**Tiered flower stand with lift-out vases**

**Who and why**
- For people who bring in a few short flowers, herbs or cuttings and want them shown together on a mantel or side table.
- Loose jars get knocked over and look untidy. This stand holds five small clear vases as one display, one of them raised above the rest.

**Look**
- A small classical colonnade in creamy white, with the upper tier smaller than the lower.
- Its back goes to a wall; the flowers show from the front and both sides.
- No fixings or joints show from above.

**Use**
- Each vase takes 50 ml of water in use and at least 65 ml to the brim.
- Any vase comes out for washing with one hand and no tool, while the others stay in place.
- Indoors. Expect drips at every filling; the stand is wiped, never soaked.

**Targets**
- Size with vases in: at most 280 mm wide, 140 mm deep and 180 mm high.
- Mass with empty vases: at most 0.6 kg, to stay in a cheap parcel band.
- Does not rock on an uneven table.
- Stays upright on a 10° slope in any direction, with 50 ml in every vase.
- Survives a hand leaning on the top (100 N) and a sideways knock on a foot (50 N).

**Volume, cost and maker**
- 3,000 stands a year, in lots of a few hundred.
- Factory cost of 12 euros or less, vases included.
- Made by a woodworking shop. There is no money for moulds or dies, and little time for hand fitting.

The designer's answer:

## What the vase decides

The vase sets most of the other sizes, so I start there. A slim test tube with a 22 mm bore needs 171 mm of depth for 65 ml, which uses up the height limit before there is a second tier. I choose a squat glass, 41 mm across and 66 mm tall with a 1.5 mm wall. Its 38 mm bore gives 11.3 cm² × 60 mm, plus about 5 ml in the flared lip: 73 ml.

A moulded plastic vase needs a mould, which the brief rules out. A glassworks can form this one from borosilicate tube, and one pattern serves all five places.

The vase could stand on a shelf, but a wet bottom would then sit on paint. Instead it hangs by its lip. The 45° flare opens to a 49 mm rim and rests on the rounded edge of a 43 mm hole, so the vase centres itself and needs no clip. The bottoms hang 7.5 mm above the base in the lower tier and 4.5 mm above the middle plate in the upper one.

## Five vases in 140 mm of depth

A full round stand could be only 140 mm across. Even with the four lower holes pushed to within 4 mm of its rim, their centres are 44.5 mm out. A top plate that holds the fifth vase and a ring of columns needs a radius of about 36 mm, so it would cover the inner 16 mm of each lower mouth. A rectangle has the room, but it lines the flowers up in a row and puts two corners at the front of a narrow shelf.

A half disc of 127 mm radius fans four vases round the front and sides, with its straight back to the wall. The fifth hangs in a smaller half disc of 72 mm radius. A third plate, at the bottom, ties the feet and columns together. The two large plates run on 11 mm behind the half circle, so that the rear feet stand behind the top plate's back edge.

## Getting the lower vases past the top plate

The top plate overlaps the lower rims by 6 to 7 mm, and the upper tier is 59 mm high. A 66 mm vase lifted straight up therefore meets the plate before its bottom is out of the hole.

A 58 mm vase would come out straight, but it holds only about 64 ml. An upper tier of 67 mm would also do it. To keep the upper tier the smaller one, the lower would then grow to about 70 mm, and the stand to 178 mm, nearly the whole height allowance. I keep the lower stand and let the user tip the vase outward by 9° while lifting.

The hole has to allow that. A 41 mm body tipped 9° in the 6 mm straight part of the hole needs 41/cos 9° + 6 × tan 9° = 42.5 mm, and the painted hole is 42.8 mm. That leaves 0.3 mm for the glass's own tolerance, which has to be agreed with the glassworks. The rim then passes the top plate by about 2 mm.

## Plates thin enough to post

Solid wood would leave weak short grain in the narrow webs between holes, and plywood edges need filling before paint. MDF routes cleanly in every direction. I take the moisture-resistant grade because of the drips.

The three plates come from 8 mm board, used at stock thickness. A 12 mm board would add about 170 g and take the stand to 0.72 kg, over the limit. A 6 mm board with the same 3 mm socket floor would leave only 3 mm of column glued. At 8 mm, sockets are 5 mm deep over a 3 mm floor, so no column end shows on top.

The middle plate has sockets on both faces. Two 5 mm sockets would meet if they were in line, so the rows stand apart, at radii of 119 mm below and 63 mm above. Below the rounded edges, the thinnest web between a vase hole and a socket is 4.4 mm.

## Sixty thousand columns

There are eleven columns below and nine above, two of them under the back edge of the top plate, which is 60,000 a year. Turned balusters would look richer, but at 12 euros a stand they cannot be afforded. Plain 6 mm beech dowel, sawn to length and chamfered 1 mm at both ends, still reads as a colonnade. A stock 6.1 mm drill makes the sockets and leaves room for glue.

## Feet that stay on

Three feet cannot rock. They sit under the two end columns and the front one, so the rear pair is 238 mm apart and every vase centre lies just inside the triangle. Four short feet between them stay clear of the table until the stand leans.

Each foot is a 15 mm beech ball cut flat at 13.5 mm high. Glued by its 9 mm flat alone, it would come off: a 50 N knock at floor level puts 50 × 13.5 / 71.6 = 9.4 MPa on the joint, and MDF tears apart through its thickness at under 1 MPa. A separate pin from below would have only the 3 mm socket floor to hold in.

So over each foot the column itself runs through the base and 8 mm into the ball. This leg is 83 mm long and stands on the floor of the ball's hole, which brings its top level with the 72 mm columns beside it. The knock bends it at 50 × 13.5 / 21.2 = 32 MPa, against about 100 MPa for beech. The short feet are the same ball cut at 12 mm, on the same legs.

## Making it in a woodworking shop

- **Plates:** a CNC router cuts the outline, holes and sockets, then the plate is turned over for the other face. All it needs is a nest to hold the turned plate.
- **Columns:** sawn from dowel and chamfered in a collet, in three lengths.
- **Feet:** turned from rod in two heights, three at 13.5 mm and four at 12 mm, with flat and hole made in one chucking so that the feet of each height match, then tumble-sanded.
- **Vases:** bought, 15,000 a year.

## Glue first, paint last

1. Hold the feet under the base in a jig, with glue in their holes and on their flats.
2. Push the legs through the base from above, then set the four lower columns between them.
3. Line the columns up with a comb and lower the middle plate onto their chamfers.
4. Add the upper columns and the top plate, clamp, and let the glue cure.
5. Seal, sand, prime and lacquer the whole frame. Painting last keeps the glue faces bare without masking. Routed edges and vase holes get a second coat of sealer, because board swells there first.
6. Hang the vases once the lacquer is hard.

## Check against the brief

- **Size:** met. 254 × 138 × 162 mm over the top vase's rim, plus about 0.1 mm of paint per face, within 280 × 140 × 180 mm.
- **Mass:** met. 450 cm³ of board at 0.75 g/cm³, 155 g of glass and about 37 g of beech make 0.53 kg. Paint, 0.1 mm on some 0.16 m², adds about 0.02 kg: 0.55 kg against 0.6 kg.
- **Water:** met, 73 ml to the brim against 65 ml.
- **Lift-out:** the vases clear the frame by calculation, but the lower four must be tipped. One-handed use is to be tried with the largest glass the tolerance allows: fingers get only the lip, 3.5 mm above the plate, and it must stand higher if they slip. The lower vases' rims also sit only 1.5 mm from the nearest upper columns.
- **Rocking:** to be tested. Three feet alone cannot rock, and the four short ones hang 1.5 mm clear, so only a table that rises further than that under one of them can make the stand rock.
- **10° slope:** met. The filled stand's centre of mass is about 65 mm up, 51 mm ahead of the rear feet and 49 mm inside the triangle's other two sides, so it holds to about 37° in any direction.
- **100 N on top:** the frame is strong enough by calculation, to be tested. If the base and middle plates ended flush with the top one, its last 10 mm would lie behind the rear feet, and a press on its back edge would tip the empty stand toward the wall at about 4.8 N × 42/10.4 = 19 N. Their extra 11 mm lets the rear feet stand 1 mm behind that edge, so the same press holds the stand down. The middle plate, taken as a beam between its end columns, sees about 4.4 MPa, and MDF breaks at 20 MPa or more. The weakest place is the 7.5 mm strip behind the top vase. Carrying a hand alone across the 125 mm between the end columns, it would see about 40 MPa. The two back columns, 40 mm apart, bring it down to 100 × 40/4/80 = 12.5 MPa. A palm meets the top vase's lip before the plate, though, and the stress in that glass must be worked out before release.
- **50 N on a foot:** the leg is strong enough by calculation. The glued joint and the ball's 1.5 mm lip round the hole are to be tested.
- **Drips:** to be tested. Paint is the board's only cover.
- **Cost:** not costed, so the 12 euros aren't shown. Vases, materials, labour and paint have to be priced and summed before release. Stock dowel, stock board and a single vase pattern serve it.

One weakness remains outside the targets. The base and middle plates reach 43 mm beyond the line between the front foot and a rear foot. On three feet alone, a press there would tip the empty stand at about 5.2 N × 50/43 = 6 N, and the filled one at about 9 N. More feet of full height would cure that but bring back the rocking. So the third and fourth columns from each end are legs with short feet, 1.5 mm clear of the table. The 6 N press still leans the empty stand by 2.5° onto them, but tipping it over takes about 5.2 N × 65/17.5 = 19 N. The gap has to be tried on uneven tables. The buyer has yet to say whether that lean is acceptable and whether 19 N is enough; if not, the feet must change. At the back, the two plates reach 10 mm behind the rear feet, and a press on that edge tips the empty stand toward the wall at about 5.2 N × 49/10 = 25 N.

design.py (build123d, millimetres) builds the pieces and their assembly, and ends with product, the parts list, where each made piece names the folder of its shop programs. Its other words: bodies: what moves as one, the first standing still; joins: how the copies of a body hold; joints: a tree, each at 0 in the pose drawn; after: joints that move first; loose: taken away before the rest moves; order: each copy with the way it comes from, and how far; show: about six seconds of the product at work; carries: the load of its use; yearly: how many are made in a year; spec: the ratings, loads, sizes and flows of such a product; turn: leaves its place by turning.

FILE: design.py
"""Half-round two-tier colonnade flower holder: a glued, painted frame in which five glasses hang."""
from math import cos, hypot, radians, sin, tan

from build123d import *


# Plates: half discs about the middle of the top plate's straight back edge
PLATE_T = 8  # stock board, with both its pressed skins
PLATE_R = 127
PLATE_BACK = 11  # the base and middle plates run on so far behind the top plate
TOP_PLATE_R = 72
EDGE_R = 1
CORNER_R = 1.5

# Columns, in blind sockets
COLUMN_D = 6  # stock dowel
SOCKET_D = 6.1  # a stock drill that leaves room for glue
SOCKET_DEPTH = 5
LEAD_IN = 1  # chamfer at both ends of each column
LOWER_COLUMN_L = 72
LOWER_ROW_R, LOWER_COUNT, LOWER_PITCH = 119, 11, 18.1  # ends just behind the top plate
UPPER_COLUMN_L = 69
UPPER_ROW_R, UPPER_COUNT, UPPER_PITCH = 63, 7, 28
BACK_PITCH = 40  # between two more upper columns, which hold up the strip behind the top glass

# Ball feet, on columns of the lower row that run through the base as legs
BALL_D = 15
FOOT_H = 13.5
FOOT_COUNT = 3  # the rear pair is on the end columns
FOOT_GAP = 1.5  # four short feet stay so far above the table until the stand leans
BALL_HOLE_DEPTH = 8  # the leg stands on its floor, level with the other columns

# Glasses
GLASS_D = 41
GLASS_H = 66
GLASS_WALL = 1.5
HEEL_R = 5
DISH_D, DISH_H = 22, 1  # the middle of the bottom is pushed up
RIM_D = 49
BEAD_D = 1.8
FLARE_ANGLE = 45
NECK_R = 2
GLASS_HOLE_D = 43
GLASS_ROW_R, GLASS_COUNT, GLASS_PITCH = 88, 4, 45
GLASS_ROW_Y = -3
TOP_GLASS_Y = -29
GLASS_TILT = 9  # a lower glass leans out so far to pass the top plate
TILT_PIVOT = 6  # it turns about a point so far outside and below its seat

# Height of each plate's underside
BASE_Z = FOOT_H
MIDDLE_Z = BASE_Z + PLATE_T + LOWER_COLUMN_L - 2 * SOCKET_DEPTH
TOP_Z = MIDDLE_Z + PLATE_T + UPPER_COLUMN_L - 2 * SOCKET_DEPTH
SOCKET_FLOOR = PLATE_T - SOCKET_DEPTH
LEG_COLUMN_L = LOWER_COLUMN_L + SOCKET_FLOOR + BALL_HOLE_DEPTH

# The flare lies on the rounded edge of its hole; heights from the plate's top face
FLARE = radians(FLARE_ANGLE)
SEAT_R = GLASS_HOLE_D / 2 + EDGE_R * (1 - cos(FLARE))
SEAT_Z = -EDGE_R * (1 - sin(FLARE))
NECK_Z = SEAT_Z - (SEAT_R - GLASS_D / 2) / tan(FLARE) + GLASS_WALL / 2 * tan(FLARE / 2)
WALL_R = (GLASS_D - GLASS_WALL) / 2
BEAD_R = (RIM_D - BEAD_D) / 2
BEAD_Z = NECK_Z + (BEAD_R - WALL_R) / tan(FLARE)
RIM_Z = BEAD_Z + BEAD_D / 2


def row(radius, count, pitch, centre_y=0):
    """Places on an arc, from left to right, symmetric about the front."""
    angles = [radians((i - (count - 1) / 2) * pitch) for i in range(count)]
    return [(radius * sin(a), centre_y - radius * cos(a)) for a in angles]


LOWER_ROW = row(LOWER_ROW_R, LOWER_COUNT, LOWER_PITCH)
UPPER_ROW = row(UPPER_ROW_R, UPPER_COUNT, UPPER_PITCH)
UPPER_COLUMNS = UPPER_ROW + [(x, UPPER_ROW[0][1]) for x in (-BACK_PITCH / 2, BACK_PITCH / 2)]
FEET = LOWER_ROW[::(LOWER_COUNT - 1) // (FOOT_COUNT - 1)]
SHORT_FEET = LOWER_ROW[2:4] + LOWER_ROW[-4:-2]  # third and fourth from each end
LEGS = FEET + SHORT_FEET
LOWER_COLUMNS = [place for place in LOWER_ROW if place not in LEGS]
LOWER_GLASSES = row(GLASS_ROW_R, GLASS_COUNT, GLASS_PITCH, GLASS_ROW_Y)
TOP_GLASS = (0, TOP_GLASS_Y)


def half_disc(radius, glasses=(), back=0):
    """A plate with its glass holes and eased edges, underside on z = 0, cut straight at y = back."""
    with BuildPart() as plate:
        with BuildSketch() as outline:
            Circle(radius)
            with Locations((0, back)):
                Rectangle(2 * radius, radius, align=(Align.CENTER, Align.MIN), mode=Mode.SUBTRACT)
            fillet(outline.vertices().sort_by(Axis.Y)[-2:], CORNER_R)  # the two back corners
            if glasses:
                with Locations(*glasses):
                    Circle(GLASS_HOLE_D / 2, mode=Mode.SUBTRACT)
        extrude(amount=PLATE_T)
        fillet(plate.faces().filter_by(Plane.XY).edges(), EDGE_R)
    return plate.part


def make_base_plate():
    with BuildPart() as plate:
        add(half_disc(PLATE_R, back=PLATE_BACK))
        with Locations(Plane.XY.offset(PLATE_T)):
            with Locations(*LOWER_COLUMNS):
                Hole(SOCKET_D / 2, SOCKET_DEPTH)
            with Locations(*LEGS):  # through holes for the legs
                Hole(SOCKET_D / 2)
    return plate.part


def make_middle_plate():
    with BuildPart() as plate:
        add(half_disc(PLATE_R, LOWER_GLASSES, PLATE_BACK))
        with BuildSketch(), Locations(*LOWER_ROW):
            Circle(SOCKET_D / 2)
        extrude(amount=SOCKET_DEPTH, mode=Mode.SUBTRACT)
        with Locations(Plane.XY.offset(PLATE_T)), Locations(*UPPER_COLUMNS):
            Hole(SOCKET_D / 2, SOCKET_DEPTH)
    return plate.part


def make_top_plate():
    with BuildPart() as plate:
        add(half_disc(TOP_PLATE_R, [TOP_GLASS]))
        with BuildSketch(), Locations(*UPPER_COLUMNS):
            Circle(SOCKET_D / 2)
        extrude(amount=SOCKET_DEPTH, mode=Mode.SUBTRACT)
    return plate.part


def dowel(length):
    with BuildPart() as rod:
        with BuildSketch():
            Circle(COLUMN_D / 2)
        extrude(amount=length)
        chamfer(rod.edges().filter_by(GeomType.CIRCLE), LEAD_IN)
    return rod.part


def make_lower_column():
    return dowel(LOWER_COLUMN_L)


def make_upper_column():
    return dowel(UPPER_COLUMN_L)


def make_leg_column():
    return dowel(LEG_COLUMN_L)


def ball(height):
    """A ball cut flat at this height, with the hole for its leg."""
    with BuildPart() as foot:
        with Locations((0, 0, BALL_D / 2)):
            Sphere(BALL_D / 2)
        split(bisect_by=Plane.XY.offset(height), keep=Keep.BOTTOM)
        with Locations((0, 0, height)):
            Hole(SOCKET_D / 2, BALL_HOLE_DEPTH)
    return foot.part


def make_ball_foot():
    return ball(FOOT_H)


def make_short_foot():
    return ball(FOOT_H - FOOT_GAP)


def make_glass():
    """Dished bottom, round heel, flared and beaded lip; z = 0 is the face of the plate that it hangs in."""
    bottom = RIM_Z - GLASS_H + GLASS_WALL / 2
    with BuildPart() as glass:
        with BuildSketch(Plane.XZ):
            with BuildLine() as wall:
                TangentArc((0, bottom + DISH_H), (DISH_D / 2, bottom), tangent=(1, 0))
                Polyline((DISH_D / 2, bottom), (WALL_R, bottom), (WALL_R, NECK_Z), (BEAD_R, BEAD_Z))
                fillet(wall.vertices().sort_by_distance((DISH_D / 2, bottom))[0], HEEL_R)
                fillet(wall.vertices().sort_by_distance((WALL_R, bottom))[0], HEEL_R - GLASS_WALL / 2)
                fillet(wall.vertices().sort_by_distance((WALL_R, NECK_Z))[0], NECK_R + GLASS_WALL / 2)
            trace(line_width=GLASS_WALL)
            with Locations((BEAD_R, BEAD_Z)):
                Circle(BEAD_D / 2)
        revolve(axis=Axis.Z)
    return glass.part


if __name__ == "__main__":
    lower_column, upper_column = make_lower_column(), make_upper_column()
    leg_column, glass = make_leg_column(), make_glass()
    ball_foot, short_foot = make_ball_foot(), make_short_foot()
    assembly = Compound(children=[
        Location((0, 0, BASE_Z)) * make_base_plate(),  # Base plate-1
        Location((0, 0, MIDDLE_Z)) * make_middle_plate(),  # Middle plate-1
        Location((0, 0, TOP_Z)) * make_top_plate(),  # Top plate-1
        *[Location((x, y, BASE_Z + SOCKET_FLOOR)) * lower_column for x, y in LOWER_COLUMNS],  # Lower column
        *[Location((x, y, MIDDLE_Z + SOCKET_FLOOR)) * upper_column for x, y in UPPER_COLUMNS],  # Upper column
        *[Location((x, y, 0)) * ball_foot for x, y in FEET],  # Ball foot
        *[Location((x, y, FOOT_GAP)) * short_foot for x, y in SHORT_FEET],  # Short foot
        *[Location((x, y, FOOT_H - BALL_HOLE_DEPTH)) * leg_column for x, y in LEGS],  # Leg column
        *[Location((x, y, MIDDLE_Z + PLATE_T)) * glass for x, y in LOWER_GLASSES],  # Glass
        Location((*TOP_GLASS, TOP_Z + PLATE_T)) * glass,  # Glass-5
    ])


def copies(name, count):
    return [f"{name}-{i + 1}" for i in range(count)]


def leaning(x, y):
    """A lower glass is tipped outward in its hole and drawn out past the top plate: pivot, its axis, way out."""
    out_x, out_y = x / hypot(x, y), y / hypot(x, y)
    lean, rise = sin(radians(GLASS_TILT)), cos(radians(GLASS_TILT))
    reach = SEAT_R + TILT_PIVOT
    pivot = [x + out_x * reach, y + out_y * reach, MIDDLE_Z + PLATE_T - TILT_PIVOT]
    return pivot, [-out_y, out_x, 0], [out_x * lean, out_y * lean, rise]


PAINT = "#e6e3d3 paint"  # sealer, primer and lacquer go on the glued frame, so all glue faces are bare
BOARD = "MDF"  # the moisture-resistant grade
UP, DOWN = [0, 0, 1], [0, 0, -1]
LEANS = [leaning(x, y) for x, y in LOWER_GLASSES]
lower, upper = copies("Lower column", len(LOWER_COLUMNS)), copies("Upper column", len(UPPER_COLUMNS))
feet, short_feet = copies("Ball foot", FOOT_COUNT), copies("Short foot", len(SHORT_FEET))
legs = copies("Leg column", len(LEGS))
glasses = copies("Glass", GLASS_COUNT + 1)

product = {
    "name": "Half-round two-tier colonnade flower holder",
    "yearly": 3000,
    "pieces": {
        "Base plate": {"folder": "base_plate", "material": BOARD, "finish": PAINT},
        "Middle plate": {"folder": "middle_plate", "material": BOARD, "finish": PAINT},
        "Top plate": {"folder": "top_plate", "material": BOARD, "finish": PAINT},
        "Lower column": {"folder": "lower_column", "material": "beech", "finish": PAINT},
        "Upper column": {"folder": "upper_column", "material": "beech", "finish": PAINT},
        "Ball foot": {"folder": "ball_foot", "material": "beech", "finish": PAINT},
        "Short foot": {"folder": "short_foot", "material": "beech", "finish": PAINT},
        "Leg column": {"folder": "leg_column", "material": "beech", "finish": PAINT},
        "Glass": {"bought": f"flat-bottomed glass vase tube {GLASS_D} x {GLASS_H}, flared lip",
                  "finish": "clear", "material": "glass", "grams": 31},
    },
    "bodies": {"frame": ["Base plate-1"], **{f"glass {i}": [name] for i, name in enumerate(glasses, 1)}},
    "joins": [
        *[[column, plate, "glue"] for column in lower + legs for plate in ("Base plate-1", "Middle plate-1")],
        *[[column, plate, "glue"] for column in upper for plate in ("Middle plate-1", "Top plate-1")],
        *[[leg, foot, "glue"] for leg, foot in zip(legs, feet + short_feet)],
        *[[foot, "Base plate-1", "glue"] for foot in feet + short_feet],
    ],
    "joints": [
        # Each glass hangs free: it can spin and lean up to 10 degrees, and a hand tips and lifts it at once
        *[{"name": f"lift {i}", "type": "turn-slide", "on": "frame", "moves": f"glass {i}", "loose": True,
           "at": pivot, "about": axis, "axis": way, "range": {"turn": [0, GLASS_TILT], "slide": [0, GLASS_H]},
           "after": {f"lift {i}.turn": GLASS_TILT}}
          for i, (pivot, axis, way) in enumerate(LEANS, 1)],
        {"name": "lift 5", "type": "slide", "on": "frame", "moves": "glass 5",
         "at": [*TOP_GLASS, TOP_Z + PLATE_T], "axis": UP, "range": [0, GLASS_H], "loose": True},
    ],
    "order": [
        {"put": ["Base plate-1"]},
        {"put": feet + short_feet, "from": DOWN, "travel": FOOT_H},  # held under their holes by a jig
        {"put": legs, "from": UP, "travel": 20},
        {"put": lower, "from": UP, "travel": 20},
        {"put": ["Middle plate-1"], "from": UP, "travel": 20},
        {"put": upper, "from": UP, "travel": 20},
        {"put": ["Top plate-1"], "from": UP, "travel": 20},  # then clamped, cured, sealed and painted
        *[{"put": [name], "turn": {"at": pivot, "axis": axis, "angle": GLASS_TILT}, "from": way, "travel": 2 * GLASS_H}
          for name, (pivot, axis, way) in zip(glasses, LEANS)],
        {"put": ["Glass-5"], "from": UP, "travel": GLASS_H},
    ],
    "show": [
        {"move": {"lift 5": GLASS_H}, "seconds": 1},
        {"move": {"lift 2.turn": GLASS_TILT, "lift 4.turn": GLASS_TILT}, "seconds": 0.5},
        {"move": {"lift 2.slide": GLASS_H, "lift 4.slide": GLASS_H}, "seconds": 1.5},
        {"move": {"lift 2.slide": 0, "lift 4.slide": 0}, "seconds": 1.5},
        {"move": {"lift 2.turn": 0, "lift 4.turn": 0}, "seconds": 0.5},
        {"move": {"lift 5": 0}, "seconds": 1},
    ],
    "carries": [{"on": [name], "newtons": 1} for name in glasses],  # water and stems
    "spec": {
        "size": [2 * PLATE_R, PLATE_R + PLATE_BACK, round(TOP_Z + PLATE_T + RIM_Z)],  # over the top glass's rim
        "loads": [
            {"on": "Top plate-1", "newtons": 100, "way": DOWN},  # a hand leans on it
            {"on": "Ball foot-2", "newtons": 50, "way": [0, 1, 0]},  # a knock on the front foot
        ],
    },
}
